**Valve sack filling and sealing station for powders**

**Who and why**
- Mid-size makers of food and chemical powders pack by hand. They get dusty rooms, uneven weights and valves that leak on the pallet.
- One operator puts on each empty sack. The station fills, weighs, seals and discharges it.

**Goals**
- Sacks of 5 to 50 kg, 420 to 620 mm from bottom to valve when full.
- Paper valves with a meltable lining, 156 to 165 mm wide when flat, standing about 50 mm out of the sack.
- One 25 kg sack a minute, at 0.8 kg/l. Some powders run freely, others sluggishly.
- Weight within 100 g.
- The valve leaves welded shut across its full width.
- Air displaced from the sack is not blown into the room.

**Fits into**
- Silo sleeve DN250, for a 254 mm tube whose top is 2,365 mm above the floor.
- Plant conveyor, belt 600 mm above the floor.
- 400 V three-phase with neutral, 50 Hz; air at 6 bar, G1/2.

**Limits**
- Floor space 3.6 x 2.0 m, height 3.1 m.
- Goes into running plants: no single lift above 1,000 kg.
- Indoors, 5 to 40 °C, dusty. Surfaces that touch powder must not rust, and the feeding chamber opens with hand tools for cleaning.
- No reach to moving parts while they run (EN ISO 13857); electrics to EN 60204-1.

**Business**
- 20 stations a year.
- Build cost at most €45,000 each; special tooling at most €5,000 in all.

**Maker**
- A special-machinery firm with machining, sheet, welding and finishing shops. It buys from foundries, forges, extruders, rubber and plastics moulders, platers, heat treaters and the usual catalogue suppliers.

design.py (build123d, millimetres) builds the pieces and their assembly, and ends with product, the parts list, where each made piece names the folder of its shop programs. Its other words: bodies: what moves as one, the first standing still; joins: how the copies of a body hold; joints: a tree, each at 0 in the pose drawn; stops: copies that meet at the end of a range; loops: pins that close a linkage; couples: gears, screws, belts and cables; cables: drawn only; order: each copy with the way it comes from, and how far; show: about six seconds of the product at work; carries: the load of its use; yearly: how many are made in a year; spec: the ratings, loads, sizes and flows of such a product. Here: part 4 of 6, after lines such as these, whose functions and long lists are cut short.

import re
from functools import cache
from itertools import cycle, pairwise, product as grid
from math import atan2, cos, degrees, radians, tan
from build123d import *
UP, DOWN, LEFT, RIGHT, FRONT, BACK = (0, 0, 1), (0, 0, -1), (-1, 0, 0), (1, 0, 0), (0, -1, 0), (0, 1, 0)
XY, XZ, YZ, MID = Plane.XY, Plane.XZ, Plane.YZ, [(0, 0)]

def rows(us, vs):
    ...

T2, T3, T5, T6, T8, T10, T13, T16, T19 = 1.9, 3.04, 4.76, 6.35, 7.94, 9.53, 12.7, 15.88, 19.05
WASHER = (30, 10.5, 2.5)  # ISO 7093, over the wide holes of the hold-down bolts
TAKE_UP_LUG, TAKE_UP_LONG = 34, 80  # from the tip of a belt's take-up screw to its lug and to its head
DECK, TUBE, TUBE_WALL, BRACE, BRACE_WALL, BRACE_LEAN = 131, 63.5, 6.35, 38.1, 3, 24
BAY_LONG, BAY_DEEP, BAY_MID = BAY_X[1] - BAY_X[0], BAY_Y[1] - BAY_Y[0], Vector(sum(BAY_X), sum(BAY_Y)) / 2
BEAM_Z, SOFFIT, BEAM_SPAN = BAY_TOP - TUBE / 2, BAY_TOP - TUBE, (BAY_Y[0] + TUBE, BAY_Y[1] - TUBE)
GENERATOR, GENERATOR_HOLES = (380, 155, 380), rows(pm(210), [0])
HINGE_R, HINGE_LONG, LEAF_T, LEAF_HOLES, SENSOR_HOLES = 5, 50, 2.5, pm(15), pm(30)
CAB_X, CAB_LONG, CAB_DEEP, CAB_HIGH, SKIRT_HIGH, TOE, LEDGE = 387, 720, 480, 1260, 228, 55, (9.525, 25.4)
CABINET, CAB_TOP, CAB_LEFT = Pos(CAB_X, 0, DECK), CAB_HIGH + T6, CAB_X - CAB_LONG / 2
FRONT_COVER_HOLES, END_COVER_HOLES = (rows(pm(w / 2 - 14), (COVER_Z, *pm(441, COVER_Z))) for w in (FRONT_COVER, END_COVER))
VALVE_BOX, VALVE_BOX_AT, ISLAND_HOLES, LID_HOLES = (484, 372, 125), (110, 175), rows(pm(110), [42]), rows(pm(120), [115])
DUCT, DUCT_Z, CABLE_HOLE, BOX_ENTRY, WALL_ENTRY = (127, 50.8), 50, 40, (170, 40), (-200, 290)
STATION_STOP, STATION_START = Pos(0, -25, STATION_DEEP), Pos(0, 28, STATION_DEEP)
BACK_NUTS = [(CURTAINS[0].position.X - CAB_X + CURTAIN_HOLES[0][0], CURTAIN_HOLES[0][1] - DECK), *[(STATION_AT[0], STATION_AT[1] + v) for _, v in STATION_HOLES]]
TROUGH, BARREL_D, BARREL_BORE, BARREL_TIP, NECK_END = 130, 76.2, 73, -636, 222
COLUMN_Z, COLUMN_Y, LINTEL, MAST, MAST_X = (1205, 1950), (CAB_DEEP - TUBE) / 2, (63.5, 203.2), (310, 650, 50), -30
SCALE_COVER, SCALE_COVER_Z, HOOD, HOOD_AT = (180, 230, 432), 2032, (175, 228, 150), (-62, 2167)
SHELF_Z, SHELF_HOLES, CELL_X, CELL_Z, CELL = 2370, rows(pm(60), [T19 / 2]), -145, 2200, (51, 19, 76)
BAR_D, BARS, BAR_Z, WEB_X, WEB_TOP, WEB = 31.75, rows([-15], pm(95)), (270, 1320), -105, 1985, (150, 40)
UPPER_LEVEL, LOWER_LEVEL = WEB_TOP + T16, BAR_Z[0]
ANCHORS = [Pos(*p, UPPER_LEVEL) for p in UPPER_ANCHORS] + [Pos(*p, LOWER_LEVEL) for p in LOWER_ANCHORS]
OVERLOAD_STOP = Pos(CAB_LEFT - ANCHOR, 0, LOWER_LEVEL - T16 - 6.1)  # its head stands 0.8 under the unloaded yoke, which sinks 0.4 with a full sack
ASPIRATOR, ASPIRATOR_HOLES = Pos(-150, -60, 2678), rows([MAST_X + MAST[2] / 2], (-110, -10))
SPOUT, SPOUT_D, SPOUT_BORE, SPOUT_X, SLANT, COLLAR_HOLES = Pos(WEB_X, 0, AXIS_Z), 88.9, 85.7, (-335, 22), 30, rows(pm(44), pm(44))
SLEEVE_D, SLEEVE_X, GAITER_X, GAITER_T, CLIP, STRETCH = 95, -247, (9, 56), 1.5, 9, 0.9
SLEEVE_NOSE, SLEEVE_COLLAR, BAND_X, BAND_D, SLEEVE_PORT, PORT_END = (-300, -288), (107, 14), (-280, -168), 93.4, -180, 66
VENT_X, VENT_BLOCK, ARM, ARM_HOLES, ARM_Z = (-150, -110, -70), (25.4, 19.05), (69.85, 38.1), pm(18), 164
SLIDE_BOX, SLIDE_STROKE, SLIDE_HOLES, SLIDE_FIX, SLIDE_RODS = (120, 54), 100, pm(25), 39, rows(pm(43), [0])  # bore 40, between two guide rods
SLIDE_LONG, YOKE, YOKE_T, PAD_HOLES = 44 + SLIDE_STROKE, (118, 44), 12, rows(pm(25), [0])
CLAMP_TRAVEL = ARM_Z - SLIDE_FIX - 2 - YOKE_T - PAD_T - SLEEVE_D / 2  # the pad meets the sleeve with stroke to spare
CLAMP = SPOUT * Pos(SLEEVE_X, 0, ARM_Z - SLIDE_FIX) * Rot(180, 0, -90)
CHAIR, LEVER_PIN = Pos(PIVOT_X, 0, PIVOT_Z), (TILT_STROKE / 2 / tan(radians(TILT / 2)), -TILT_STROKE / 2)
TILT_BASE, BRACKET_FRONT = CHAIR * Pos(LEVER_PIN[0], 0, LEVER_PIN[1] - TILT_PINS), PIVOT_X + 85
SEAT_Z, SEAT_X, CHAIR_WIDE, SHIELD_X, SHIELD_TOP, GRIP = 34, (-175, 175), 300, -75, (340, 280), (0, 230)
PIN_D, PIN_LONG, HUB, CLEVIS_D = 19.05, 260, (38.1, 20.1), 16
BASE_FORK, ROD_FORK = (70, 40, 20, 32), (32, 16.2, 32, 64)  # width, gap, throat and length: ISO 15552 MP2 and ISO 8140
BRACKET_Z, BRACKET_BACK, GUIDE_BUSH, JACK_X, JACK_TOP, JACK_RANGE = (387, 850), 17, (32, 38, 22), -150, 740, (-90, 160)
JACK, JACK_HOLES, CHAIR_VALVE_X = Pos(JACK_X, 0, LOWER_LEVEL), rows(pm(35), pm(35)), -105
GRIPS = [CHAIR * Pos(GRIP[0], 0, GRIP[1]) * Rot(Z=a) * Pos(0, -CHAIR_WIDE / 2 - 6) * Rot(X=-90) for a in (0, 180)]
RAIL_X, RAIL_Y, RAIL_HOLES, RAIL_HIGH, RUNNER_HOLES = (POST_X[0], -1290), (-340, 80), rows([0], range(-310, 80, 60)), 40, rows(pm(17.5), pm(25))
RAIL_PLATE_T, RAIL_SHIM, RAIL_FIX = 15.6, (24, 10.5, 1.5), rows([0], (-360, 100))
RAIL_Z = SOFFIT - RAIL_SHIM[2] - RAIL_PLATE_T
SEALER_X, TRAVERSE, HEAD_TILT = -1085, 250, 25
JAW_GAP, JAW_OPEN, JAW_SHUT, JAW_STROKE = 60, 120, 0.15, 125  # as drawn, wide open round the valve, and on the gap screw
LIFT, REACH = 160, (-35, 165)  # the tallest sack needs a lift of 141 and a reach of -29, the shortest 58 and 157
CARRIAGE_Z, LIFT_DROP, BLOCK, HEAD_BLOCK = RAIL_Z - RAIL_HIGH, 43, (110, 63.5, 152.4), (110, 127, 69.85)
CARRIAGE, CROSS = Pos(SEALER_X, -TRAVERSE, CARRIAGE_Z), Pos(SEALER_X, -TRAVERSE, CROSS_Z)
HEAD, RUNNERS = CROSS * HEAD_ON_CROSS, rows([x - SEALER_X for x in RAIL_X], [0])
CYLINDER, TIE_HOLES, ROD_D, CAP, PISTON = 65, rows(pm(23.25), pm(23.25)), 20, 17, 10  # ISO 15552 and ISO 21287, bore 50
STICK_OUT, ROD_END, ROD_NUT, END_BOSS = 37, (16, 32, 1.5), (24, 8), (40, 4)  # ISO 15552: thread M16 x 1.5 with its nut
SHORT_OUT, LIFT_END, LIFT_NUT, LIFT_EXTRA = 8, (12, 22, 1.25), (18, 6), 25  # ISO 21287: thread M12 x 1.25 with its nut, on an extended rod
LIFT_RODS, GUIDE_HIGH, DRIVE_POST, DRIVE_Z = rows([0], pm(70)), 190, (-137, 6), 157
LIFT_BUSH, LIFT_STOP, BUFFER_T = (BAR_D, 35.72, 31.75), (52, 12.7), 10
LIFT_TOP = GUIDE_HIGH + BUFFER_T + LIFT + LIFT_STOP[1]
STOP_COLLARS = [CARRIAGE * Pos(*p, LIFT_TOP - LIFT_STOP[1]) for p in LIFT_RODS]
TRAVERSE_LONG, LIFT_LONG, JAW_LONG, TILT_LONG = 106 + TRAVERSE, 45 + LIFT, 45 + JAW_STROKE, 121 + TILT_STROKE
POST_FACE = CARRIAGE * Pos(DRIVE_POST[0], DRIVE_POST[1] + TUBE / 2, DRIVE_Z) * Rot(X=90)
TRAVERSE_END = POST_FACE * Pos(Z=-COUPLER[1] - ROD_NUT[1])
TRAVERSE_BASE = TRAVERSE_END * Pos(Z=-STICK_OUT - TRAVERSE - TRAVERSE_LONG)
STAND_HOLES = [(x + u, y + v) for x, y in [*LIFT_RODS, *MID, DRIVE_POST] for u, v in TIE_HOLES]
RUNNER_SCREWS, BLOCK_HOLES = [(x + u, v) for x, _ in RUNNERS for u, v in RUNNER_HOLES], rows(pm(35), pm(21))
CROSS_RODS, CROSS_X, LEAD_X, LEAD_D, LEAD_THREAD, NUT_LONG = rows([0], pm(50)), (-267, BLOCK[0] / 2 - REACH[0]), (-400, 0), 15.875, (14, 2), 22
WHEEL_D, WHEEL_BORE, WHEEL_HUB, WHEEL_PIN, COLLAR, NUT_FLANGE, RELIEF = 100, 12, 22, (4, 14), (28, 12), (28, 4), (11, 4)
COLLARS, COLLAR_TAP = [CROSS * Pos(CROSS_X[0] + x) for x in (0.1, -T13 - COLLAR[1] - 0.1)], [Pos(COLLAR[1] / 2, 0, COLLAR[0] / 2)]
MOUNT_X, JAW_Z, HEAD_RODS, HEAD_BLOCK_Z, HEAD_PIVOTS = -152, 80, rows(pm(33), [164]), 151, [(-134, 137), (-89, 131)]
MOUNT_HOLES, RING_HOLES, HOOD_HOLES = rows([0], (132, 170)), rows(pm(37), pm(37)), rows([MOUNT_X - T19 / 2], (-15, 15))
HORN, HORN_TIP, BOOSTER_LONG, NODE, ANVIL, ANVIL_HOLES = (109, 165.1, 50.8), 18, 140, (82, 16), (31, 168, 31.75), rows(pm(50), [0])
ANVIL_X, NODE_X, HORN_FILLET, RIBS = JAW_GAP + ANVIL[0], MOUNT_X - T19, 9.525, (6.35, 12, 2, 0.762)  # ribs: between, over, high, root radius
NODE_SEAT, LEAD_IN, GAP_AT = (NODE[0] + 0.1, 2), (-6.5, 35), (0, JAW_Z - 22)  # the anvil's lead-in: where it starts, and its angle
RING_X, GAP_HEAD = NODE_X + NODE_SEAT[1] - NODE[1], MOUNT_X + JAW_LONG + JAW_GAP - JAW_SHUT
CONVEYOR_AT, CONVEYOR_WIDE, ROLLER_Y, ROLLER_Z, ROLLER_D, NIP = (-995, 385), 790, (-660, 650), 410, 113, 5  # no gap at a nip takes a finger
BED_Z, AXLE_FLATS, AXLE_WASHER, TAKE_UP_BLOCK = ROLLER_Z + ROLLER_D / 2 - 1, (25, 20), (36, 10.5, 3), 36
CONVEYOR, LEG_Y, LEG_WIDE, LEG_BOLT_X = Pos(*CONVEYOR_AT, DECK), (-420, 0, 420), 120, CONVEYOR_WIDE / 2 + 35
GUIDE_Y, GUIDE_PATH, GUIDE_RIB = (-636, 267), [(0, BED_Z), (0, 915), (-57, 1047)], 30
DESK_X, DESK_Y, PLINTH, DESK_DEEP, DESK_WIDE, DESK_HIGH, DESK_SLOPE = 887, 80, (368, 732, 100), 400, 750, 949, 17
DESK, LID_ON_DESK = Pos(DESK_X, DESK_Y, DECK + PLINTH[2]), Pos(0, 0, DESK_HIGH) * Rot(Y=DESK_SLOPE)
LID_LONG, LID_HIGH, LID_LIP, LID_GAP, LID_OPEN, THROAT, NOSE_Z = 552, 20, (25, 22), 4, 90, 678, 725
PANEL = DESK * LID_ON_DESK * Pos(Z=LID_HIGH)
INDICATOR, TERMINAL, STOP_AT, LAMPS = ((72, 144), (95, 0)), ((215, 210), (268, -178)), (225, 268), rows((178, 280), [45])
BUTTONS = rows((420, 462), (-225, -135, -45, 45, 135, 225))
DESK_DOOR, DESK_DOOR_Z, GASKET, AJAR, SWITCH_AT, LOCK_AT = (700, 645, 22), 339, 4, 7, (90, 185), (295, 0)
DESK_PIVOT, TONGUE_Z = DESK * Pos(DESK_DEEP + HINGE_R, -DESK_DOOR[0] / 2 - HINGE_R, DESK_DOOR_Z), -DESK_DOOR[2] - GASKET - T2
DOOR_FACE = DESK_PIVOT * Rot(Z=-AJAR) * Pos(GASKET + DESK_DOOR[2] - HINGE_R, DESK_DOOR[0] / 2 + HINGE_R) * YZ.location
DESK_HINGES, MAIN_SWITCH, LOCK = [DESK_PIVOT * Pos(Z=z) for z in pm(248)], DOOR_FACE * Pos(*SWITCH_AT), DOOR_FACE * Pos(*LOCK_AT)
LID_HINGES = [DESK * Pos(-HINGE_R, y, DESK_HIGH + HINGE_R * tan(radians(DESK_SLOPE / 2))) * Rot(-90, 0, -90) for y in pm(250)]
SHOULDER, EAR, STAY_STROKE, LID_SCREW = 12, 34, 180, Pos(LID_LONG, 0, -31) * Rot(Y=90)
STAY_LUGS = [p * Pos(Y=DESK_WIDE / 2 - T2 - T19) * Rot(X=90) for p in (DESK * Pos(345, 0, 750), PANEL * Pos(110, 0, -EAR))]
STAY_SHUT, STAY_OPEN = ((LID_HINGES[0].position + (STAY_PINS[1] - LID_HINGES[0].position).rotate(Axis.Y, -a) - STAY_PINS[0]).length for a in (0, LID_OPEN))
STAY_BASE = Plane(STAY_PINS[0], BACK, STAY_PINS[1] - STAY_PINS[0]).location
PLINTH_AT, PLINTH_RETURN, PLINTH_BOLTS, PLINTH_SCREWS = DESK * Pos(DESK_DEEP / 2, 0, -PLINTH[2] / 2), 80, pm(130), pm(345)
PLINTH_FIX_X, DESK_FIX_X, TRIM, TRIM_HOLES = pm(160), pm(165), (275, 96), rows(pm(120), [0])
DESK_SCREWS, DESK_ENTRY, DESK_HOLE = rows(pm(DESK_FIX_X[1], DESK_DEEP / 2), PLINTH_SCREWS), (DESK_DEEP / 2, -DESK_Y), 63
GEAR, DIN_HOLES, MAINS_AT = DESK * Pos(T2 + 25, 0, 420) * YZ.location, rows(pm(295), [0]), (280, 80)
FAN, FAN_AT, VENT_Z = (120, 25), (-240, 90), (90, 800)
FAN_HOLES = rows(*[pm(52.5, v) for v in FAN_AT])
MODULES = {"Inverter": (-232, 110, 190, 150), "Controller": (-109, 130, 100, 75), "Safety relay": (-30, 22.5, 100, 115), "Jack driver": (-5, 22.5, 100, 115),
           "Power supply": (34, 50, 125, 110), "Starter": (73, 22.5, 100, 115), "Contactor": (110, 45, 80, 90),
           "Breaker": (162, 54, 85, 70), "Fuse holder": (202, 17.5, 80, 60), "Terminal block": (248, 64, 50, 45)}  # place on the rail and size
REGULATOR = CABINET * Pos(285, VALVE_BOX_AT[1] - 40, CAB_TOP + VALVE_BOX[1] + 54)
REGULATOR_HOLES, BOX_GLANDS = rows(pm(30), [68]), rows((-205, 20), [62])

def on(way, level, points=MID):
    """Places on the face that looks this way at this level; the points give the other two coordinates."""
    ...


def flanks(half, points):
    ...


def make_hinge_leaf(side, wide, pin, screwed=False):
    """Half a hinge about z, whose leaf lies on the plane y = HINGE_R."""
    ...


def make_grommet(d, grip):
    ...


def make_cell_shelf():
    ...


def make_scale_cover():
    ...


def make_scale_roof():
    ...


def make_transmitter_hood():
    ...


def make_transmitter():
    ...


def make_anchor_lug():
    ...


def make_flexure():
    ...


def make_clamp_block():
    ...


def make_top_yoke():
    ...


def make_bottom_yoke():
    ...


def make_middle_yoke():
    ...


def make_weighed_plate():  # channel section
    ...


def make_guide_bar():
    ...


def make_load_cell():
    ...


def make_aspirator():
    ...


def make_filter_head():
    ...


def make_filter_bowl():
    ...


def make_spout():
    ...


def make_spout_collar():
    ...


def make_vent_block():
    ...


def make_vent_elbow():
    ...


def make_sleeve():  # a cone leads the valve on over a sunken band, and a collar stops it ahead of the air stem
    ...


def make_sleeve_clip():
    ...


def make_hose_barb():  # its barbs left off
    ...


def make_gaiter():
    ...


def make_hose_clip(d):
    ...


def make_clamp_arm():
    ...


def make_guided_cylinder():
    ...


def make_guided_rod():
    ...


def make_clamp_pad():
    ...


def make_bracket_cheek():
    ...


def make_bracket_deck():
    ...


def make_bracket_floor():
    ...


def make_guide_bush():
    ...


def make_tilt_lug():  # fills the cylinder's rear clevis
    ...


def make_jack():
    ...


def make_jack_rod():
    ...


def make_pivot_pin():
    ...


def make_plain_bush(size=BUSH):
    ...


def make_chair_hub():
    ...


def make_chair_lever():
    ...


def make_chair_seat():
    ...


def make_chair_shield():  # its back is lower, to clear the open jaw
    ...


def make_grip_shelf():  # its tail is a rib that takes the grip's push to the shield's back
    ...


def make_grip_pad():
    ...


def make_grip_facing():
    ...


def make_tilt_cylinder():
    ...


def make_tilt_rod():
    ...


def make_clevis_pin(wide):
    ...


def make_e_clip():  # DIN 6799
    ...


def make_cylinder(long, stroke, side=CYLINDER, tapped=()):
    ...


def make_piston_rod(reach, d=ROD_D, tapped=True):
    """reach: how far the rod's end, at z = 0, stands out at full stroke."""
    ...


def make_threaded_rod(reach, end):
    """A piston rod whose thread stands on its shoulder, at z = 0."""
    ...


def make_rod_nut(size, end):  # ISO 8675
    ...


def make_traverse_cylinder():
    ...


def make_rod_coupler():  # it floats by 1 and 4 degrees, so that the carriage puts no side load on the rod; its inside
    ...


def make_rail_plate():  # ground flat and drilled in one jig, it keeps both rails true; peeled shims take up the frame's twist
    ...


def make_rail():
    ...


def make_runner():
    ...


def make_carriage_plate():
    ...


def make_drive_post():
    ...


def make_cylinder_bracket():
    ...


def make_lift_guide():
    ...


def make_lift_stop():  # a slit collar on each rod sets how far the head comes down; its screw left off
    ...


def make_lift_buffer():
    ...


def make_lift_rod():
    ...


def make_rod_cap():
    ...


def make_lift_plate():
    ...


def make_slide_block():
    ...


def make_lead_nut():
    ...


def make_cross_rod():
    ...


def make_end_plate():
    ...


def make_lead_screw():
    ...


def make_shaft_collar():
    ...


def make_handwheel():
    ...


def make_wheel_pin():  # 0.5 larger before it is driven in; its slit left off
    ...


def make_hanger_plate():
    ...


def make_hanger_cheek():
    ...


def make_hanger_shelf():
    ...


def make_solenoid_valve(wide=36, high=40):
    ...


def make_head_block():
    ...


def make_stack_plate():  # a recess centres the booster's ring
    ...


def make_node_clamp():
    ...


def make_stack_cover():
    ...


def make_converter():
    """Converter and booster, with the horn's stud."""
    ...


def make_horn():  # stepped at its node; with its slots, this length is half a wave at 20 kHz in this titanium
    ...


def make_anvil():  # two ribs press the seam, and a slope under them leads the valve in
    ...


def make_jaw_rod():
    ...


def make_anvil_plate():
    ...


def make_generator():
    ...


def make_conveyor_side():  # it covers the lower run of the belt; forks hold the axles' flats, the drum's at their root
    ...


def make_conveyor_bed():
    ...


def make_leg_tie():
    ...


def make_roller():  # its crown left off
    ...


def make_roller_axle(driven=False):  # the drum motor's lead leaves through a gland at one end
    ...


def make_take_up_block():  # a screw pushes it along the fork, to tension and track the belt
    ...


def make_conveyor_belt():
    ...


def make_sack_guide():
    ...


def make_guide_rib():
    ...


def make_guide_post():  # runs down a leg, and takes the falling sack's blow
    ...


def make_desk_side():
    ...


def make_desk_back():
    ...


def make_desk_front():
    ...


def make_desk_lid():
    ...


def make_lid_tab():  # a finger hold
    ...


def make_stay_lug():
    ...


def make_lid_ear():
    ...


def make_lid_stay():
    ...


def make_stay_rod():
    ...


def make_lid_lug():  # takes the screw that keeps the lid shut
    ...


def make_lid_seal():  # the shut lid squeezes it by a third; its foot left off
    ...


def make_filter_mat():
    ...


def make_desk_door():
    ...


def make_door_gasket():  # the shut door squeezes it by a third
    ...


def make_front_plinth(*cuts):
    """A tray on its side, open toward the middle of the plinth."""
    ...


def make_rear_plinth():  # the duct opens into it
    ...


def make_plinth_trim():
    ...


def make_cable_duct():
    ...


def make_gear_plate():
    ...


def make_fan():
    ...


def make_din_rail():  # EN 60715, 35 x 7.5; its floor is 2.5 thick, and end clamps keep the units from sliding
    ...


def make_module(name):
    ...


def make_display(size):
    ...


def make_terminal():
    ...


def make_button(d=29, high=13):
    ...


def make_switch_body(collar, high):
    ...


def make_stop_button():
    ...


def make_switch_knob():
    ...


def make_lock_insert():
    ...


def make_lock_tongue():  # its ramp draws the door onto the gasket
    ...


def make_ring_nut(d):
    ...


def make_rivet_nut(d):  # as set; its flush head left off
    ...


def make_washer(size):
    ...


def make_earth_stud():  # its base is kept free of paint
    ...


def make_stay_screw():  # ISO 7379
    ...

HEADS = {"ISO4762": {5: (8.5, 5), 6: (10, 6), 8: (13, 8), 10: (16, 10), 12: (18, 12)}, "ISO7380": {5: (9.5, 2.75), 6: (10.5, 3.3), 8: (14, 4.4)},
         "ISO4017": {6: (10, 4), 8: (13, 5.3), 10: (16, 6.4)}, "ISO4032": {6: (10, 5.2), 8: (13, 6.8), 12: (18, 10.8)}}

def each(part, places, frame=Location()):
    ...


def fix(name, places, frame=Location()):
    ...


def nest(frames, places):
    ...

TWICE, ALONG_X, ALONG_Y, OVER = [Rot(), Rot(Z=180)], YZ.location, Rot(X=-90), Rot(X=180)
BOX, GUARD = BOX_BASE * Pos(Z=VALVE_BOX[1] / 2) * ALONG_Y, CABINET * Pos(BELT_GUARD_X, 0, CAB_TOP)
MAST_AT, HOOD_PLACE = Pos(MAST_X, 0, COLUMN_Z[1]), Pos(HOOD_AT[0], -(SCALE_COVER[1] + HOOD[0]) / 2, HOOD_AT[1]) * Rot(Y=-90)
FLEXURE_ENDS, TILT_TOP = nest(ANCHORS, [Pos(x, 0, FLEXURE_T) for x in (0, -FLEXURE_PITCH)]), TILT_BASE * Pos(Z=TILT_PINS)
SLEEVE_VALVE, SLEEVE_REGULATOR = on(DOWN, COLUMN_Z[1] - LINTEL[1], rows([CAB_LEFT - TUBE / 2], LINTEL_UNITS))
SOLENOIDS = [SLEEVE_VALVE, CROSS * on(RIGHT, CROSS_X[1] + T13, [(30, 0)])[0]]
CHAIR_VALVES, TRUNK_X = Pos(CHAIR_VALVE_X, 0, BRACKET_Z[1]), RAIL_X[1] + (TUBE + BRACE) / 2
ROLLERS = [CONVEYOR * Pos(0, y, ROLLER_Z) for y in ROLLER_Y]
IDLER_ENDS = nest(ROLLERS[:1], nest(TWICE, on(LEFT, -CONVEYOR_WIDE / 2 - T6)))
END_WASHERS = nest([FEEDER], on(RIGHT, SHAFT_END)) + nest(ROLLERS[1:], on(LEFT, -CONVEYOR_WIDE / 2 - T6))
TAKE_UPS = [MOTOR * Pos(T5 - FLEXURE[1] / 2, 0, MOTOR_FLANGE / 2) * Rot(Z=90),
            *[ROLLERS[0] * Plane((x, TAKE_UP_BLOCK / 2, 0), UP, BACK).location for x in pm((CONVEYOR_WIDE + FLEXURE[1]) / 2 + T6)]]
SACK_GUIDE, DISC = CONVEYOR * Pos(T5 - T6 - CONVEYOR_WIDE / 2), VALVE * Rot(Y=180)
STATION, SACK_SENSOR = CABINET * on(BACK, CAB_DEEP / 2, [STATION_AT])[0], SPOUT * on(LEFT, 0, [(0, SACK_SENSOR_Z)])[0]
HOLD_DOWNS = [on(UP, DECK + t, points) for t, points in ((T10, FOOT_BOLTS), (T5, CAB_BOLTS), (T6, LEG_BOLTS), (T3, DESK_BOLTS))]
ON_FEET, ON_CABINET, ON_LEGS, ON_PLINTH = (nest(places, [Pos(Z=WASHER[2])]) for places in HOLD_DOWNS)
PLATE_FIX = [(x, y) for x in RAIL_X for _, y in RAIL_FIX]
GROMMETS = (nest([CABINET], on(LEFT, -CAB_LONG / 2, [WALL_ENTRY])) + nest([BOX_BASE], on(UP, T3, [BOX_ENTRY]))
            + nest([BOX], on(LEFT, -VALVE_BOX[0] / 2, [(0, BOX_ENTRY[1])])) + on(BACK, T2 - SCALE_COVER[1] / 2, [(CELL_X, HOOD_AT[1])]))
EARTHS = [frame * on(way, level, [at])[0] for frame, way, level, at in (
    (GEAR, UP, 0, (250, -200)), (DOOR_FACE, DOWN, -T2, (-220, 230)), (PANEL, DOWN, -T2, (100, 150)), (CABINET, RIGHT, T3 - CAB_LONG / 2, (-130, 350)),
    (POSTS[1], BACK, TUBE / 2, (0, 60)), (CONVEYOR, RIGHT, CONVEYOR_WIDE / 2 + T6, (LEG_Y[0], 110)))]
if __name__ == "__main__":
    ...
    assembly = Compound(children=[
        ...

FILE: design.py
        Pos(MAST_X, 0, SHELF_Z) * make_cell_shelf(),  # Cell shelf

        Pos(MAST_X, 0, SCALE_COVER_Z) * make_scale_cover(),  # Scale cover
        Pos(MAST_X, 0, SCALE_COVER_Z + SCALE_COVER[2] - T2) * make_scale_roof(),  # Scale roof
        *fix("Scale screw", on(LEFT, -SCALE_COVER[0], SHELF_HOLES), Pos(MAST_X, 0, SHELF_Z)),  # Scale screw
        HOOD_PLACE * make_transmitter_hood(),  # Transmitter hood
        HOOD_PLACE * Pos(Z=T3) * make_transmitter(),  # Transmitter
        *fix("Transmitter screw", on(DOWN, 0, rows(SENSOR_HOLES, [0])), HOOD_PLACE),  # Transmitter screw
        *each(make_grommet(CABLE_HOLE, T3 + T6), GROMMETS),  # Grommet

        ASPIRATOR * make_aspirator(),  # Aspirator
        ASPIRATOR * make_filter_head(),  # Filter head
        ASPIRATOR * make_filter_bowl(),  # Filter bowl
        *fix("Aspirator screw", on(UP, COLUMN_Z[1] + MAST[1] + LEAF_T, ASPIRATOR_HOLES)),  # Aspirator screw

        *each(make_anchor_lug(), nest(ANCHORS, [Pos(Z=-T16)]) + [OVERLOAD_STOP * Pos(Z=-10 - T16)] + nest(TAKE_UPS, [Pos(Z=TAKE_UP_LUG)])),  # Anchor lug
        *fix("Overload stop", [OVERLOAD_STOP]),  # Overload stop
        *fix("Take-up screw", nest(TAKE_UPS, [Pos(Z=TAKE_UP_LONG)])),  # Take-up screw
        *fix("Stop nut", [OVERLOAD_STOP * Pos(Z=-10), *nest(TAKE_UPS, [Pos(Z=TAKE_UP_LUG + T16)]), *nest([HEAD], on(LEFT, ANVIL_X, [GAP_AT]))]),  # Stop nut
        *each(make_flexure(), ANCHORS),  # Flexure
        *each(make_clamp_block(), FLEXURE_ENDS),  # Clamp block
        *fix("Flexure screw", nest(FLEXURE_ENDS, [Pos(Z=T6)])),  # Flexure screw
        Pos(CELL_X, 0, CELL_Z) * make_load_cell(),  # Load cell
        *fix("Cell rod", [Pos(Z=-24), Pos(Z=24) * Rot(X=180)], Pos(CELL_X, 0, CELL_Z)),  # Cell rod
        *fix("Cell nut", [Pos(CELL_X, 0, z) for z in (UPPER_LEVEL, SHELF_Z - 10.8, SHELF_Z + T19, CELL_Z - CELL[2] / 2 - 10.8, CELL_Z + CELL[2] / 2)]),  # Cell nut
        Pos(Z=WEB_TOP) * make_top_yoke(),  # Top yoke
        SPOUT * make_weighed_plate(),  # Weighed plate
        Pos(Z=BAR_Z[1]) * make_middle_yoke(),  # Middle yoke
        *each(make_guide_bar(), on(UP, BAR_Z[0], BARS)),  # Guide bar
        Pos(Z=BAR_Z[0] - T16) * make_bottom_yoke(),  # Bottom yoke
        *fix("Bar screw", on(DOWN, BAR_Z[0] - T16, BARS) + on(UP, BAR_Z[1] + T16, BARS)),  # Bar screw

        SPOUT * make_spout(),  # Spout
        SPOUT * Pos(-T5) * make_spout_collar(),  # Spout collar
        *fix("Collar screw", on(LEFT, -T5, COLLAR_HOLES), SPOUT),  # Collar screw
        SPOUT * Pos(Z=(SPOUT_D + VENT_BLOCK[1]) / 2) * make_vent_block(),  # Vent block
        *each(make_vent_elbow(), on(UP, SPOUT_D / 2 + VENT_BLOCK[1], rows(VENT_X, [0])), SPOUT),  # Vent elbow
        SPOUT * make_sleeve(),  # Sleeve
        *each(make_sleeve_clip(), [Pos(x) for x in BAND_X], SPOUT),  # Sleeve clip
        SPOUT * Pos(SLEEVE_PORT, -PORT_END) * make_hose_barb(),  # Hose barb
        SPOUT * ALONG_X * make_gaiter(),  # Gaiter
        SPOUT * Pos(GAITER_X[0] + 7) * make_hose_clip(SPOUT_D + 2 * GAITER_T),  # Spout clip
        SPOUT * Pos(GAITER_X[1] - 7) * make_hose_clip(BARREL_D + 2 * GAITER_T),  # Barrel clip
        SPOUT * Pos(Z=ARM_Z) * make_clamp_arm(),  # Clamp arm
        *fix("Arm screw", on(RIGHT, T6, rows(ARM_HOLES, [ARM_Z])), SPOUT),  # Arm screw
        *each(make_guided_cylinder(), [CLAMP, *GRIPS]),  # Guided cylinder
        *each(make_guided_rod(), [CLAMP * Pos(Z=CLAMP_TRAVEL), *GRIPS]),  # Guided rod
        CLAMP * Pos(Z=CLAMP_TRAVEL + 2 + YOKE_T) * make_clamp_pad(),  # Clamp pad
        *fix("Clamp screw", on(FRONT, -SLIDE_BOX[1] / 2, rows(SLIDE_HOLES, [-SLIDE_FIX])), CLAMP),  # Clamp screw
        *each(make_solenoid_valve(), SOLENOIDS),  # Solenoid valve
        CHAIR_VALVES * make_solenoid_valve(60, 140),  # Chair valves
        SLEEVE_REGULATOR * make_solenoid_valve(30, 60),  # Sleeve regulator
        SACK_SENSOR * make_solenoid_valve(20, 30),  # Sack sensor
        *fix("Solenoid screw", nest([*SOLENOIDS, CHAIR_VALVES, SLEEVE_REGULATOR, SACK_SENSOR], on(UP, LEAF_T, rows([0], SENSOR_HOLES)))),  # Solenoid screw

        *each(make_bracket_cheek(), [Pos(Y=y) for y in (-PIN_LONG / 2 - T6, PIN_LONG / 2)]),  # Bracket cheek
        Pos(Z=BRACKET_Z[0]) * make_bracket_floor(),  # Bracket floor
        Pos(Z=BRACKET_Z[1] - T13) * make_bracket_deck(),  # Bracket deck
        TILT_BASE * make_tilt_lug(),  # Tilt lug
        *each(make_guide_bush(), on(UP, BRACKET_Z[0] + T13, BARS) + on(UP, BRACKET_Z[1], BARS)),  # Guide bush
        JACK * make_jack(),  # Jack
        Pos(JACK_X, 0, BRACKET_Z[1] - T13) * make_jack_rod(),  # Jack rod
        *fix("Jack screw", on(UP, 8, JACK_HOLES), JACK),  # Jack screw
        *fix("Deck screw", [Pos(JACK_X, 0, BRACKET_Z[1])]),  # Deck screw
        CHAIR * Pos(Y=-PIN_LONG / 2) * ALONG_Y * make_pivot_pin(),  # Pivot pin
        *fix("Pivot screw", flanks(PIN_LONG / 2 + T6, MID), CHAIR),  # Pivot screw
        *each(make_plain_bush(), flanks(PIN_LONG / 2 - 1, MID), CHAIR),  # Plain bush
        CHAIR * make_chair_hub(),  # Chair hub
        CHAIR * Pos(Y=-T16 / 2) * make_chair_lever(),  # Chair lever
        CHAIR * Pos(Z=SEAT_Z) * make_chair_seat(),  # Chair seat
        CHAIR * make_chair_shield(),  # Chair shield
        *each(make_grip_shelf(), [grip * Pos(Y=(SLIDE_BOX[1] + T10) / 2) * turn * Pos(Y=-T10 / 2) for grip, turn in zip(GRIPS, TWICE)]),  # Grip shelf
        *fix("Grip screw", nest(GRIPS, on(FRONT, -SLIDE_BOX[1] / 2, rows(SLIDE_HOLES, [-SLIDE_FIX])))),  # Grip screw
        *each(make_grip_pad(), nest(GRIPS, [Pos(Z=2 + YOKE_T)])),  # Grip pad
        *each(make_grip_facing(), nest(GRIPS, [Pos(Z=2 + YOKE_T + T6)])),  # Grip facing
        *fix("Pad screw", nest(GRIPS, on(UP, 2 + YOKE_T + T6, PAD_HOLES))),  # Pad screw
        TILT_BASE * make_tilt_cylinder(),  # Tilt cylinder
        TILT_TOP * make_tilt_rod(),  # Tilt rod
        TILT_BASE * ALONG_Y * make_clevis_pin(BASE_FORK[0]),  # Base pin
        TILT_TOP * ALONG_Y * make_clevis_pin(ROD_FORK[0]),  # Clevis pin
        *each(make_e_clip(), [p * ALONG_Y * Pos(Z=wide / 2 + 0.22) for p, (wide, *_) in ((TILT_BASE, BASE_FORK), (TILT_TOP, ROD_FORK))]),  # E clip

        Pos(Z=RAIL_Z) * make_rail_plate(),  # Rail plate
        *each(make_washer(RAIL_SHIM), on(DOWN, SOFFIT, PLATE_FIX)),  # Rail shim
        *fix("Plate screw", on(DOWN, RAIL_Z, PLATE_FIX)),  # Plate screw
        *each(make_rail(), [Pos(x, 0, RAIL_Z) for x in RAIL_X]),  # Rail
        *fix("Rail screw", on(DOWN, RAIL_Z - 13, [(x, y) for x in RAIL_X for _, y in RAIL_HOLES])),  # Rail screw
        *each(make_runner(), on(UP, RAIL_HIGH, RUNNERS), CARRIAGE),  # Runner
        CARRIAGE * Pos(Z=-T16) * make_carriage_plate(),  # Carriage plate
        *fix("Runner screw", on(DOWN, -T16, RUNNER_SCREWS), CARRIAGE),  # Runner screw
        *fix("Stand screw", on(DOWN, -T16, STAND_HOLES), CARRIAGE),  # Stand screw
        CARRIAGE * Pos(*DRIVE_POST) * make_drive_post(),  # Drive post
        POST_FACE * make_rod_coupler(),  # Rod coupler
        TRAVERSE_END * make_rod_nut(ROD_NUT, ROD_END),  # Rod nut
        TRAVERSE_END * make_threaded_rod(STICK_OUT + TRAVERSE, ROD_END),  # Traverse rod
        TRAVERSE_BASE * Pos(Z=TRAVERSE_LONG) * make_traverse_cylinder(),  # Traverse cylinder
        TRAVERSE_BASE * Pos(Z=-T10) * make_cylinder_bracket(),  # Cylinder bracket
        *fix("Bracket screw", on(DOWN, -T10, TIE_HOLES), TRAVERSE_BASE),  # Bracket screw
        *each(make_lift_guide(), on(UP, 0, LIFT_RODS), CARRIAGE),  # Lift guide
        *each(make_plain_bush(LIFT_BUSH), on(DOWN, 0, LIFT_RODS) + on(UP, GUIDE_HIGH, LIFT_RODS), CARRIAGE),  # Lift bush
        *each(make_lift_buffer(), on(UP, GUIDE_HIGH, LIFT_RODS), CARRIAGE),  # Lift buffer
        *each(make_lift_stop(), STOP_COLLARS),  # Lift stop
        CARRIAGE * Rot(X=180) * make_cylinder(LIFT_LONG, LIFT, tapped=on(UP, 0, TIE_HOLES)),  # Lift cylinder
        CARRIAGE * OVER * Pos(Z=SHORT_OUT + LIFT_EXTRA) * make_threaded_rod(SHORT_OUT + LIFT_EXTRA + LIFT, LIFT_END),  # Lift piston
        CARRIAGE * Pos(Z=-LIFT_DROP) * make_rod_nut(LIFT_NUT, LIFT_END),  # Lift nut
        *each(make_lift_rod(), on(UP, -LIFT_DROP, LIFT_RODS), CARRIAGE),  # Lift rod
        *each(make_rod_cap(), on(UP, LIFT_TOP, LIFT_RODS), CARRIAGE),  # Rod cap
        *fix("Cap screw", on(UP, LIFT_TOP + T10, LIFT_RODS), CARRIAGE),  # Cap screw
        CROSS * Pos(Z=BLOCK[2] / 2) * make_lift_plate(),  # Lift plate
        *fix("Rod screw", on(DOWN, BLOCK[2] / 2, LIFT_RODS), CROSS),  # Rod screw
        CROSS * make_slide_block(),  # Slide block
        *fix("Block screw", on(UP, BLOCK[2] / 2 + T13, BLOCK_HOLES), CROSS),  # Block screw
        *each(make_plain_bush(), nest(TWICE, on(LEFT, -BLOCK[0] / 2, CROSS_RODS)), CROSS),  # Plain bush
        CROSS * Pos(-BLOCK[0] / 2 - NUT_FLANGE[1]) * ALONG_X * make_lead_nut(),  # Lead nut
        *each(make_cross_rod(), on(RIGHT, CROSS_X[0], CROSS_RODS), CROSS),  # Cross rod
        CROSS * Pos(CROSS_X[0] - T13) * make_end_plate(),  # End plate
        *fix("Cross screw", on(LEFT, CROSS_X[0] - T13, CROSS_RODS) + on(RIGHT, CROSS_X[1] + T13, CROSS_RODS), CROSS),  # Cross screw
        CROSS * make_lead_screw(),  # Lead screw
        *each(make_shaft_collar(), COLLARS),  # Shaft collar
        *fix("Grub screw", nest(COLLARS, [Pos(COLLAR[1] / 2, 0, LEAD_D / 2 + 6)])),  # Grub screw
        CROSS * Pos(LEAD_X[0]) * make_handwheel(),  # Handwheel
        CROSS * Pos(LEAD_X[0] + WHEEL_PIN[1]) * make_wheel_pin(),  # Wheel pin
        CROSS * Pos(CROSS_X[1]) * make_hanger_plate(),  # Hanger plate
        *each(make_hanger_cheek(), [Pos(Y=y) for y in (-HEAD_BLOCK[1] / 2 - T6, HEAD_BLOCK[1] / 2)], CROSS),  # Hanger cheek
        CROSS * Pos(Z=-115 - T6) * make_hanger_shelf(),  # Hanger shelf
        HEAD * make_head_block(),  # Head block
        *fix("Head screw", flanks(HEAD_BLOCK[1] / 2 + T6, HEAD_PIVOTS), HEAD),  # Head screw
        *each(make_plain_bush(), on(LEFT, MOUNT_X, HEAD_RODS) + on(RIGHT, MOUNT_X + HEAD_BLOCK[0], HEAD_RODS), HEAD),  # Plain bush
        HEAD * make_stack_plate(),  # Stack plate
        *fix("Mount screw", on(LEFT, NODE_X, MOUNT_HOLES + [(y, JAW_Z + z) for y, z in TIE_HOLES]), HEAD),  # Mount screw
        HEAD * make_converter(),  # Converter
        HEAD * Pos(RING_X - T10) * make_node_clamp(),  # Node clamp
        *fix("Node screw", on(LEFT, RING_X - T10, RING_HOLES), HEAD),  # Node screw
        HEAD * make_horn(),  # Horn
        HEAD * make_stack_cover(),  # Stack cover
        *fix("Stack screw", flanks(HEAD_BLOCK[1] / 2 - 1 + T2, HOOD_HOLES), HEAD),  # Stack screw

        HEAD * Pos(MOUNT_X + JAW_LONG, 0, JAW_Z) * ALONG_X * make_cylinder(JAW_LONG, JAW_STROKE, tapped=on(DOWN, -JAW_LONG, TIE_HOLES)),  # Jaw cylinder
        HEAD * Pos(ANVIL_X, 0, JAW_Z) * ALONG_X * make_piston_rod(SHORT_OUT + JAW_STROKE),  # Jaw piston
        *each(make_jaw_rod(), on(LEFT, ANVIL_X, HEAD_RODS), HEAD),  # Jaw rod
        HEAD * Pos(ANVIL_X) * make_anvil_plate(),  # Anvil plate
        *fix("Jaw screw", on(RIGHT, ANVIL_X + T16, [*HEAD_RODS, (0, JAW_Z)]), HEAD),  # Jaw screw
        HEAD * Pos(JAW_GAP) * make_anvil(),  # Anvil
        *fix("Anvil screw", on(RIGHT, ANVIL_X + T16, ANVIL_HOLES), HEAD),  # Anvil screw
        *fix("Gap screw", on(LEFT, GAP_HEAD + HEADS["ISO4017"][8][1], [GAP_AT]), HEAD),  # Gap screw
        Pos(BAY_MID.X, BEAM_SPAN[1], BEAM_Z) * make_generator(),  # Generator
        *fix("Generator screw", on(FRONT, -4, GENERATOR_HOLES), Pos(BAY_MID.X, BEAM_SPAN[1], BEAM_Z)),  # Generator screw

        *each(make_conveyor_side(), nest(TWICE, [Pos(CONVEYOR_WIDE / 2)]), CONVEYOR),  # Conveyor side
        CONVEYOR * Pos(Z=BED_Z) * Rot(X=180) * make_conveyor_bed(),  # Conveyor bed
        *each(make_leg_tie(), [Pos(0, y, 200) for y in LEG_Y], CONVEYOR),  # Leg tie
        *fix("Leg bolt", ON_LEGS),  # Leg bolt
        ROLLERS[0] * make_roller(),  # Idler roller
        ROLLERS[0] * make_roller_axle(),  # Idler axle
        ROLLERS[1] * make_roller(),  # Drive roller
        ROLLERS[1] * make_roller_axle(driven=True),  # Drum motor
        *each(make_take_up_block(), IDLER_ENDS),  # Take-up block
        *fix("Take-up bolt", nest(IDLER_ENDS, [Pos(Z=T19)])),  # Take-up bolt
        *each(make_washer(AXLE_WASHER), END_WASHERS),  # Axle washer
        *fix("Axle bolt", nest(END_WASHERS, [Pos(Z=AXLE_WASHER[2])])),  # Axle bolt
        CONVEYOR * Pos(0, sum(ROLLER_Y) / 2, ROLLER_Z) * make_conveyor_belt(),  # Conveyor belt
        SACK_GUIDE * make_sack_guide(),  # Sack guide
        *each(make_guide_rib(), [Pos(Y=GUIDE_Y[0] - T5), Pos(Y=GUIDE_Y[1])], SACK_GUIDE),  # Guide rib
        *each(make_guide_post(), [Pos(-T5 - TUBE / 2, y + (LEG_WIDE - BRACE) / 2 - 1) for y in LEG_Y[:2]], SACK_GUIDE),  # Guide post

        PLINTH_AT * make_rear_plinth(),  # Rear plinth
        PLINTH_AT * TWICE[1] * make_front_plinth(),  # Front plinth
        *fix("Plinth bolt", ON_PLINTH),  # Plinth bolt
        *each(make_plinth_trim(), flanks(PLINTH[1] / 2, MID), PLINTH_AT),  # Plinth trim
        *fix("Trim screw", flanks(PLINTH[1] / 2 + T2, TRIM_HOLES), PLINTH_AT),  # Trim screw
        Pos(Z=DECK + DUCT_Z) * make_cable_duct(),  # Cable duct
        *each(make_desk_side(), [Pos(Y=y) for y in (-DESK_WIDE / 2, DESK_WIDE / 2 - T2)], DESK),  # Desk side
        DESK * make_desk_back(),  # Desk back
        DESK * make_desk_front(),  # Desk front
        STAY_LUGS[0] * make_stay_lug(),  # Stay lug
        STAY_LUGS[1] * make_lid_ear(),  # Lid ear
        *each(make_stay_screw(), STAY_LUGS),  # Stay screw
        STAY_BASE * make_lid_stay(),  # Lid stay
        STAY_BASE * Pos(Z=STAY_SHUT) * make_stay_rod(),  # Stay rod
        DESK * make_lid_lug(),  # Lid lug
        *fix("Lid screw", [LID_SCREW], PANEL),  # Lid screw
        DESK * LID_ON_DESK * Pos(Z=-LID_GAP) * make_lid_seal(),  # Lid seal
        *each(make_filter_mat(), on(LEFT, 0, rows(FAN_AT[:1], VENT_Z)), DESK),  # Filter mat
        *each(make_grommet(DESK_HOLE, T2), on(UP, T2, [DESK_ENTRY]), DESK),  # Desk grommet
        *each(make_clamp_block(), on(UP, T2, DESK_SCREWS), DESK),  # Clamp block
        *fix("Desk screw", on(UP, T2 + T6, DESK_SCREWS), DESK),  # Desk screw
        GEAR * make_gear_plate(),  # Gear plate
        DESK * make_fan(),  # Fan
        *fix("Fan screw", on(LEFT, 0, FAN_HOLES), DESK),  # Fan screw
        GEAR * make_din_rail(),  # DIN rail
        *fix("DIN screw", on(UP, LEAF_T, DIN_HOLES), GEAR),  # DIN screw
        GEAR * make_module("Inverter"),  # Inverter
        GEAR * make_module("Controller"),  # Controller
        GEAR * make_module("Safety relay"),  # Safety relay
        GEAR * make_module("Jack driver"),  # Jack driver
        GEAR * make_module("Power supply"),  # Power supply
        GEAR * make_module("Starter"),  # Starter
        GEAR * make_module("Contactor"),  # Contactor
        GEAR * make_module("Breaker"),  # Breaker
        GEAR * make_module("Fuse holder"),  # Fuse holder
        GEAR * make_module("Terminal block"),  # Terminal block
        *each(make_hinge_leaf(-1, 16, True), nest(DESK_HINGES, [Rot(Z=90)]) + LID_HINGES),  # Fixed leaf
        *each(make_hinge_leaf(1, 16, False), nest(DESK_HINGES, [Rot(Z=-AJAR)]) + nest(LID_HINGES, [Rot(Z=DESK_SLOPE)])),  # Moving leaf
        DOOR_FACE * make_desk_door(),  # Desk door
        DESK * Pos(DESK_DEEP, 0, DESK_DOOR_Z) * make_door_gasket(),  # Door gasket
        MAIN_SWITCH * make_switch_body(64, 22),  # Main switch
        MAIN_SWITCH * make_switch_knob(),  # Switch knob
        LOCK * make_switch_body(44, 5),  # Lock
        LOCK * make_lock_insert(),  # Lock insert
        LOCK * Pos(Z=TONGUE_Z - T5) * make_lock_tongue(),  # Lock tongue
        *fix("Tongue screw", on(DOWN, TONGUE_Z - T5), LOCK),  # Tongue screw
        *each(make_ring_nut(22), nest([DOOR_FACE], on(DOWN, -T2, [SWITCH_AT, LOCK_AT])) + nest([PANEL], on(DOWN, -T2, [STOP_AT, *LAMPS, *BUTTONS]))),  # Ring nut
        PANEL * make_desk_lid(),  # Desk lid
        PANEL * Pos(LID_LONG, 0, -LID_HIGH - LID_LIP[1]) * make_lid_tab(),  # Lid tab
        PANEL * Pos(*INDICATOR[1]) * make_display(INDICATOR[0]),  # Weight display
        PANEL * Pos(*TERMINAL[1]) * make_terminal(),  # Operator panel
        PANEL * Pos(*STOP_AT) * make_switch_body(36, 22),  # Stop switch
        PANEL * Pos(*STOP_AT) * make_stop_button(),  # Stop button
        *each(make_button(high=6), on(UP, 0, LAMPS), PANEL),  # Pilot lamp
        *each(make_button(), on(UP, 0, [BUTTONS[k] for k in (0, 6)]), PANEL),  # Green button
        STATION * STATION_START * make_button(),  # Green button
        *each(make_button(), on(UP, 0, [BUTTONS[k] for k in (1, 3, 4, 5, 7, 11)]), PANEL),  # Black button
        *each(make_button(), on(UP, 0, [BUTTONS[k] for k in (8, 10)]), PANEL),  # White button
        *each(make_button(), on(UP, 0, [BUTTONS[k] for k in (2, 9)]), PANEL),  # Red button

        *each(make_rivet_nut(5), on(FRONT, -CAB_DEEP / 2, FRONT_COVER_HOLES) + on(RIGHT, CAB_LONG / 2, END_COVER_HOLES), CABINET),  # Cover nut
        *each(make_rivet_nut(5), nest([BOX], nest(TWICE, on(LEFT, -VALVE_BOX[0] / 2, LID_HOLES))) + nest([REGULATOR], on(UP, -54, REGULATOR_HOLES))),  # Cover nut
        *each(make_rivet_nut(5), on(UP, COLUMN_Z[1] + MAST[1], ASPIRATOR_HOLES) + nest([GEAR], on(UP, 0, DIN_HOLES))),  # Cover nut
        *each(make_rivet_nut(5), on(BACK, CAB_DEEP / 2, BACK_NUTS), CABINET),  # Cover nut
        *each(make_rivet_nut(6), flanks(PLINTH[1] / 2, TRIM_HOLES), PLINTH_AT),  # Trim nut
        *each(make_rivet_nut(8), on(UP, 0, DESK_SCREWS), DESK),  # Plinth nut
        *each(make_earth_stud(), EARTHS),  # Earth stud
        *fix("Earth nut", nest(EARTHS, [Pos(Z=3)])),  # Earth nut
        *each(make_washer(WASHER), sum(HOLD_DOWNS, [])),  # Washer
    ])


# ---- Product

def copies(text):
    """The copies that a list such as "Stile 1-2, Rail 2, Mullion" names."""
    items = [re.fullmatch(r"(\D+?)(?: (\d+))?(?:-(\d+))?", item).groups() for item in text.split(", ")]
    return [f"{name}-{k}" for name, a, b in items for k in range(int(a or 1), int(b or a or 1) + 1)]


def put(text, way=None, travel=100, **more):
    """way: where it comes from, or a list of moves from its place outward."""
    more |= {"path": way} if isinstance(way, list) else {"from": way, "travel": travel} if way else {}
    return {"put": [text] if text[0] == "@" else copies(text), **more}


def unit(name, way, travel, *steps):
    """What is built aside and then put in as one."""
    return {"group": name, "steps": steps}, put("@" + name, way, travel)


def join(how, *pairs):
    """Each pair is "these / to those"; the second list repeats as need be."""
    return [[a, b, how] for pair in pairs for these, those in [pair.split(" / ")] for a, b in zip(copies(these), cycle(copies(those)))]


def joint(name, kind, base, place, axis, span=None, holds_by=None, **more):
    more |= {"range": span} if span else {}
    more |= {"holds_by": copies(holds_by) if "," in holds_by else holds_by} if holds_by else {}
    return {"name": name, "type": kind, "on": base, "moves": name, "at": place.position, "axis": axis, **more}


def threads(d, depth, places, male=False, fine=None):
    pitch = fine or {5: 0.8, 6: 1, 8: 1.25, 12: 1.75, 14: 2, 20.955: 1.814}.get(d, 1.5)
    return [{"male": male, "d": d, "pitch": pitch, "from": p.position, "to": (p * Pos(Z=-depth)).position} for p in places]


def via(*points, frame=Location(), body="frame"):
    return [(body, (frame * Pos(p)).position) for p in points]


def lead(d, colour, *runs):
    """A cable or hose along straight runs, rounded at each corner; between two bodies it hangs free."""
    through = []
    for (a_on, a), (b_on, b) in pairwise(sum(runs, [])):
        way, trim = (b - a).normalized(), min(60, 0.45 * (b - a).length)
        through += [[a_on, a + trim * way if through else a, way], [b_on, b - trim * way, way]] * (a_on == b_on)
    through[-1][1] = b
    return {"d": d, "finish": f"{colour} plastic", "through": through}


def poles(name, side, shift=0):
    """Out of the upper (1) or lower (-1) terminals of a unit on the DIN rail."""
    x, _, high, _ = MODULES[name]
    return via((x + shift, side * high / 2, 30), (x + shift, side * 130, 30), frame=GEAR)


def under(at, depth):
    """Past the lid's hinge to the back of what is set in the lid."""
    return TO_LID + via((*at, -110), (*at, -depth), frame=PANEL, body="desk lid")


def guard_steps(name, k, uprights, *filling):
    """A guard grows from its lower rail; its corner connectors count from k."""
    ends = lambda n: (put(f"Corner connector {n}", RUN[name]), put(f"Corner connector {n + 1}", -RUN[name]))
    return (put(f"{name} rail 1"), *ends(k), put(uprights, UP), *filling,
            *unit(f"{name} head", UP, 60, put(f"{name} rail 2"), put(f"Corner connector {k + 2}", -RUN[name]), put(f"Corner connector {k + 3}", RUN[name])))


RUN = {"Front": Vector(LEFT), "Side": Vector(BACK), "Return": Vector(FRONT), "Door": Vector(LEFT)}
AHEAD, OFF_DOOR, OFF_LID, ALONG_LID = HEAD.x_axis.direction, DOOR_FACE.z_axis.direction, PANEL.z_axis.direction, PANEL.x_axis.direction
S235, DC01, INOX, ALLOY = "mild steel S235", "steel DC01", "stainless steel 304", "aluminium 6061-T6"
PALE, GREY, DARK, BLACK = "#b7d1e8 paint", "#dadfe5 paint", "#4f5d68 paint", "black plastic"
MADE = {
    (S235, DARK): "Bay sill, Bay joist, Packer sill, Desk joist, Rear plinth, Front plinth, Plinth trim",
    (S235, "black paint"): "Cable duct", (S235, "#6f6a60 paint"): "Cable trunk",
    (S235, PALE): "Foot plate, Corner post, Door post, Handle post, Rear post, Front beam, Rear beam, Rail beam, Low rail, Brace, Gusset, Beam cap, Eye pad, Cable cleat, "
                  "Cylinder bracket, Back wall, Front wall, Left wall, Right wall, Top plate, Front cover, End cover, Cabinet foot, Foot rib, Ledge, Motor plate, "
                  "Motor stay, Guard cleat, Guard saddle, Sack tray, Tray stay, Drum, Drum plate, Column post, Lintel, Mast face, Mast plate, Mast rim, Cell shelf, Scale cover, Scale roof, "
                  "Transmitter hood, Anchor lug, Top yoke, Weighed plate, Middle yoke, Bottom yoke, Bracket cheek, Bracket floor, Bracket deck, Tilt lug, Chair hub, "
                  "Chair lever, Chair seat, Chair shield, Grip shelf, Hanger plate, Hanger cheek, Hanger shelf, Conveyor side, Conveyor bed, Leg tie, Sack guide, "
                  "Guide rib, Guide post, Rail plate, Slot guard",
    (S235, "zinc steel"): "Clamp block, Motor ring, Rod cap, End plate, Lock tongue, Take-up block",
    (DC01, "#f6a95f paint"): "Belt guard, Guard end, Guard fork",
    (DC01, GREY): "Valve box, Valve box lid, Desk side, Desk back, Desk front, Gear plate, Desk door, Desk lid", (S235, GREY): "Stay lug, Lid ear, Lid lug, Lid tab",
    (INOX, PALE): "Drum lid",
    (INOX, "polished stainless steel"): "Inlet tube, Inlet flange, Spout",
    (INOX, "stainless steel"): "Trough, Trough end, Barrel, Neck, Neck flange, Feed screw, Screw core, Screw cap, Drive shaft, Valve boss, Valve stem, Valve disc, "
                               "Spout collar, Vent block, Lip ring, Bearing spacer, Inner spacer, Pulley spacer, Guide bar, Stack cover",
    ("aluminium 6063-T6", "anodised aluminium"): "Stile, Handle stile, Front rail, Mullion, Front waist rail, Side rail, Side mullion, Return stile, Return rail, "
                                                 "Hinge stile, Lock stile, Door rail, Lock rail",
    ("aluminium 5052-H32", "#26348c paint"): "Front panel, Side panel, Return panel, Door panel, Back guard",
    (ALLOY, "aluminium"): "Bearing housing, Grip pad, Carriage plate, Drive post, Lift guide, Lift plate, Head block, Stack plate, Node clamp, Anvil plate",
    (ALLOY, PALE): "Clamp arm, Slide block",
    ("PC", "clear"): "Front pane, Side pane, Return pane, Door pane",

    ("hardened shaft steel", "steel"): "Pivot pin, Jaw rod, Cross rod, Lift rod",
    ("spring steel", "steel"): "Flexure", ("tool steel O1", "steel"): "Anvil", ("titanium grade 2", "titanium"): "Horn",
    ("alloy steel 42CrMo4", "steel"): "Lead screw", ("phosphor bronze", "bronze"): "Lead nut", ("acetal (POM)", "white plastic"): "Guide bush",
    ("rubber NR", "#a86f92 rubber"): "Sleeve", ("rubber NR", "grey rubber"): "Clamp pad, Grip facing, Lift buffer", ("rubber EPDM", "black rubber"): "Valve lip",
    ("foam", "black rubber"): "Door gasket"}
BOUGHT = {  # what is ordered: its pieces, each with finish and grams
    "aluminium tread plate EN 1386, 4 mm, cut to size": {"Left deck": ("aluminium", 17500), "Right deck": ("aluminium", 17500), "Packer deck": ("aluminium", 11800),
        "Bay skirt": ("aluminium", 2500), "Packer skirt": ("aluminium", 1900), "End skirt": ("aluminium", 1100), "Step skirt": ("aluminium", 290)},
    "rivet nut M5": {"Cover nut": ("zinc steel", 2)}, "rivet nut M6": {"Trim nut": ("zinc steel", 4)}, "rivet nut M8": {"Plinth nut": ("zinc steel", 6)},
    "earthing weld stud M6": {"Earth stud": ("copper", 6)}, "shoulder screw ISO 7379 8 x 12": {"Stay screw": ("blackened steel", 13)},
    "gas spring 8/19 with eyes, 200 N, stroke 180": {"Lid stay": ("black paint", 130), "Stay rod": ("chrome", 90)},
    "self-adhesive edge seal, EPDM foam": {"Lid seal": ("black rubber", 10)}, "filter mat in a frame of magnet tape": {"Filter mat": ("grey plastic", 15)},
    "eye bolt DIN 580 M10": {"Eye bolt": ("zinc steel", 110)},
    "die-cast corner connector for 35 profile": {"Corner connector": ("grey paint", 120)},
    "butt hinge 50 x 56": {"Frame leaf": ("anodised aluminium", 18), "Door leaf": ("anodised aluminium", 12)},
    "weld-on hinge 50 x 32 with a loose pin": {"Fixed leaf": ("blackened steel", 30), "Moving leaf": ("blackened steel", 25)},
    "ledge handle 130": {"Door pull": ("#c4603c plastic", 70)},
    "bow handle 120": {"Bow handle": ("blackened steel", 130)},
    "safety door switch 24 V with holding magnet, on an angle bracket": {"Door interlock": ("grey plastic", 150)}, "coded target with armature": {"Door target": ("grey plastic", 60)},
    "safety light curtain 24 V, 1500 high, resolution 14, receiver": {"Curtain receiver": ("yellow paint", 1500)},
    "safety light curtain 24 V, 1500 high, resolution 14, sender": {"Curtain sender": ("yellow paint", 1500)},
    "two-place control station 24 V with an emergency stop switch": {"Stop station": ("yellow plastic", 220), "Station button": ("#e8432a plastic", 20)},
    "diffuse photoelectric sensor 24 V, range 300": {"Sack sensor": (BLACK, 40)},
    "large washer ISO 7093 M10": {"Washer": ("stainless steel", 12)}, "peelable shim washer 10.5 x 24 x 1.5": {"Rail shim": ("stainless steel", 4)},
    "valve island, eight 5/2 valves with throttles in and out, 24 V": {"Valve island": ("aluminium", 1800)},  # a vented cylinder has no air to throttle out
    "open grommet 40, EPDM": {"Grommet": ("black rubber", 10)}, "open grommet 63, EPDM": {"Desk grommet": ("black rubber", 12)},
    "fan 120 x 25, 24 V 6 W": {"Fan": (BLACK, 160)},
    "conduit gland M40": {"Conduit gland": (BLACK, 70)}, "gland nut M40": {"Conduit nut": (BLACK, 6)},
    "cable gland M20": {"Cable gland": ("grey plastic", 12)}, "gland nut M20": {"Gland nut": ("grey plastic", 2)}, "ring nut M22": {"Ring nut": (BLACK, 2)},
    "filter regulator G1/2 with 24 V dump valve and pressure switch": {"Regulator": ("light grey paint", 1300), "Air inlet": (BLACK, 60),
        "Pressure switch": ("#3f78b0 plastic", 80), "Dump coil": ("dark grey plastic", 70)},
    "BEARING 6205 2RS": {"Outer ring": ("steel", 85), "Inner ring": ("steel", 45)},
    "circlip DIN 472 52 x 2": {"Circlip": ("blackened steel", 8)},
    "shaft seal 35 x 55 x 8, NBR, with a stainless steel spring": {"Shaft seal": ("black rubber", 17)}, "push-in fitting M5 with a throttle": {"Purge fitting": ("nickel", 6)},
    "ribbed pulley 12 PJ 125, bore 24": {"Screw pulley": ("blackened steel", 2400)},
    "ribbed pulley 12 PJ 63, bore 28": {"Motor pulley": ("blackened steel", 750)},
    "ribbed belt 12 PJ 1663": {"Drive belt": ("black rubber", 130)},
    "key DIN 6885 A 8 x 7 x 32": {"Key": ("steel", 13)},
    "three-phase motor IEC 100 B14, 400 V 2200 W, 1440 rpm": {"Motor": ("#24425e paint", 22000), "Motor shaft": ("steel", 570)},
    "ISO7089 M8": {"Motor washer": ("stainless steel", 2)},
    "wrapped plain bush 8 x 10 x 10": {"Stem bush": ("bronze", 2)},
    "ORING 19x2": {"Stem seal": ("black rubber", 0.3)}, "ORING 255x3": {"Inlet seal": ("black rubber", 7)},

    "wrapped plain bush 1 1/4 x 1 13/32 x 1 1/4 in": {"Lift bush": ("bronze", 50)},
    "wrapped plain bush 3/4 x 7/8 x 3/4 in": {"Plain bush": ("bronze", 15)}, "wrapped plain bush 3/4 x 7/8 x 3/4 in, stainless back": {"Boss bush": ("steel", 15)},
    "quarter-turn air actuator F05, bore 63, 44 N m": {"Valve actuator": ("aluminium", 1900), "Actuator hub": ("steel", 90)},
    "jet aspirator with vacuum filter and a blow-back pulse": {"Aspirator": ("#55565e paint", 1200), "Filter head": ("#23508a plastic", 250), "Filter bowl": ("#8d93ad plastic", 200)},
    "S-type load cell 200 kg, M12": {"Load cell": ("stainless steel", 500)},
    "weight transmitter 24 V": {"Transmitter": ("grey plastic", 250)},
    "push-in elbow M10": {"Vent elbow": (BLACK, 30)},
    "flexible connector sleeve 89 to 76, EPDM": {"Gaiter": ("black rubber", 20)},
    "stepless low-profile band clip 93 x 9": {"Sleeve clip": ("stainless steel", 17)}, "barbed elbow for 4 mm bore": {"Hose barb": ("white plastic", 1)},
    "hose clip 80-100": {"Spout clip": ("stainless steel", 24)},
    "hose clip 70-90": {"Barrel clip": ("stainless steel", 22)},
    "guided air cylinder 40 x 100, body 120 x 54": {"Guided cylinder": (PALE, 1700), "Guided rod": ("steel", 1200)},
    "solenoid air valve 24 V with throttles in and out": {"Solenoid valve": ("#b5501e plastic", 200)},
    "twin closed-centre solenoid air valve 24 V with pilot check valves, and throttles in and out": {"Chair valves": ("grey paint", 700)},
    "miniature air regulator, 0.2 to 1.4 bar": {"Sleeve regulator": (BLACK, 90)},
    "electric screw jack 24 V 120 W, 4 kN, stroke 250, self-locking": {"Jack": ("#18304a paint", 7000), "Jack rod": ("chrome", 1000)},
    "air cylinder ISO 15552 63 x 125 with rear clevis MP2 and rod clevis ISO 8140": {"Tilt cylinder": ("aluminium", 2400), "Tilt rod": ("chrome", 900)},
    "air cylinder ISO 15552 50 x 250": {"Traverse cylinder": ("aluminium", 1900), "Traverse rod": ("chrome", 900)},
    "floating rod coupler M16 x 1.5": {"Rod coupler": ("zinc steel", 700)},
    "thin nut ISO 8675 M16 x 1.5": {"Rod nut": ("zinc steel", 18)}, "thin nut ISO 8675 M12 x 1.25": {"Lift nut": ("zinc steel", 9)},
    "air cylinder ISO 21287 50 x 160 with rod lock, male rod end extended by 25": {"Lift cylinder": ("aluminium", 1100), "Lift piston": ("chrome", 650)},
    "air cylinder ISO 21287 50 x 125, female rod end M10": {"Jaw cylinder": ("aluminium", 900), "Jaw piston": ("chrome", 450)},
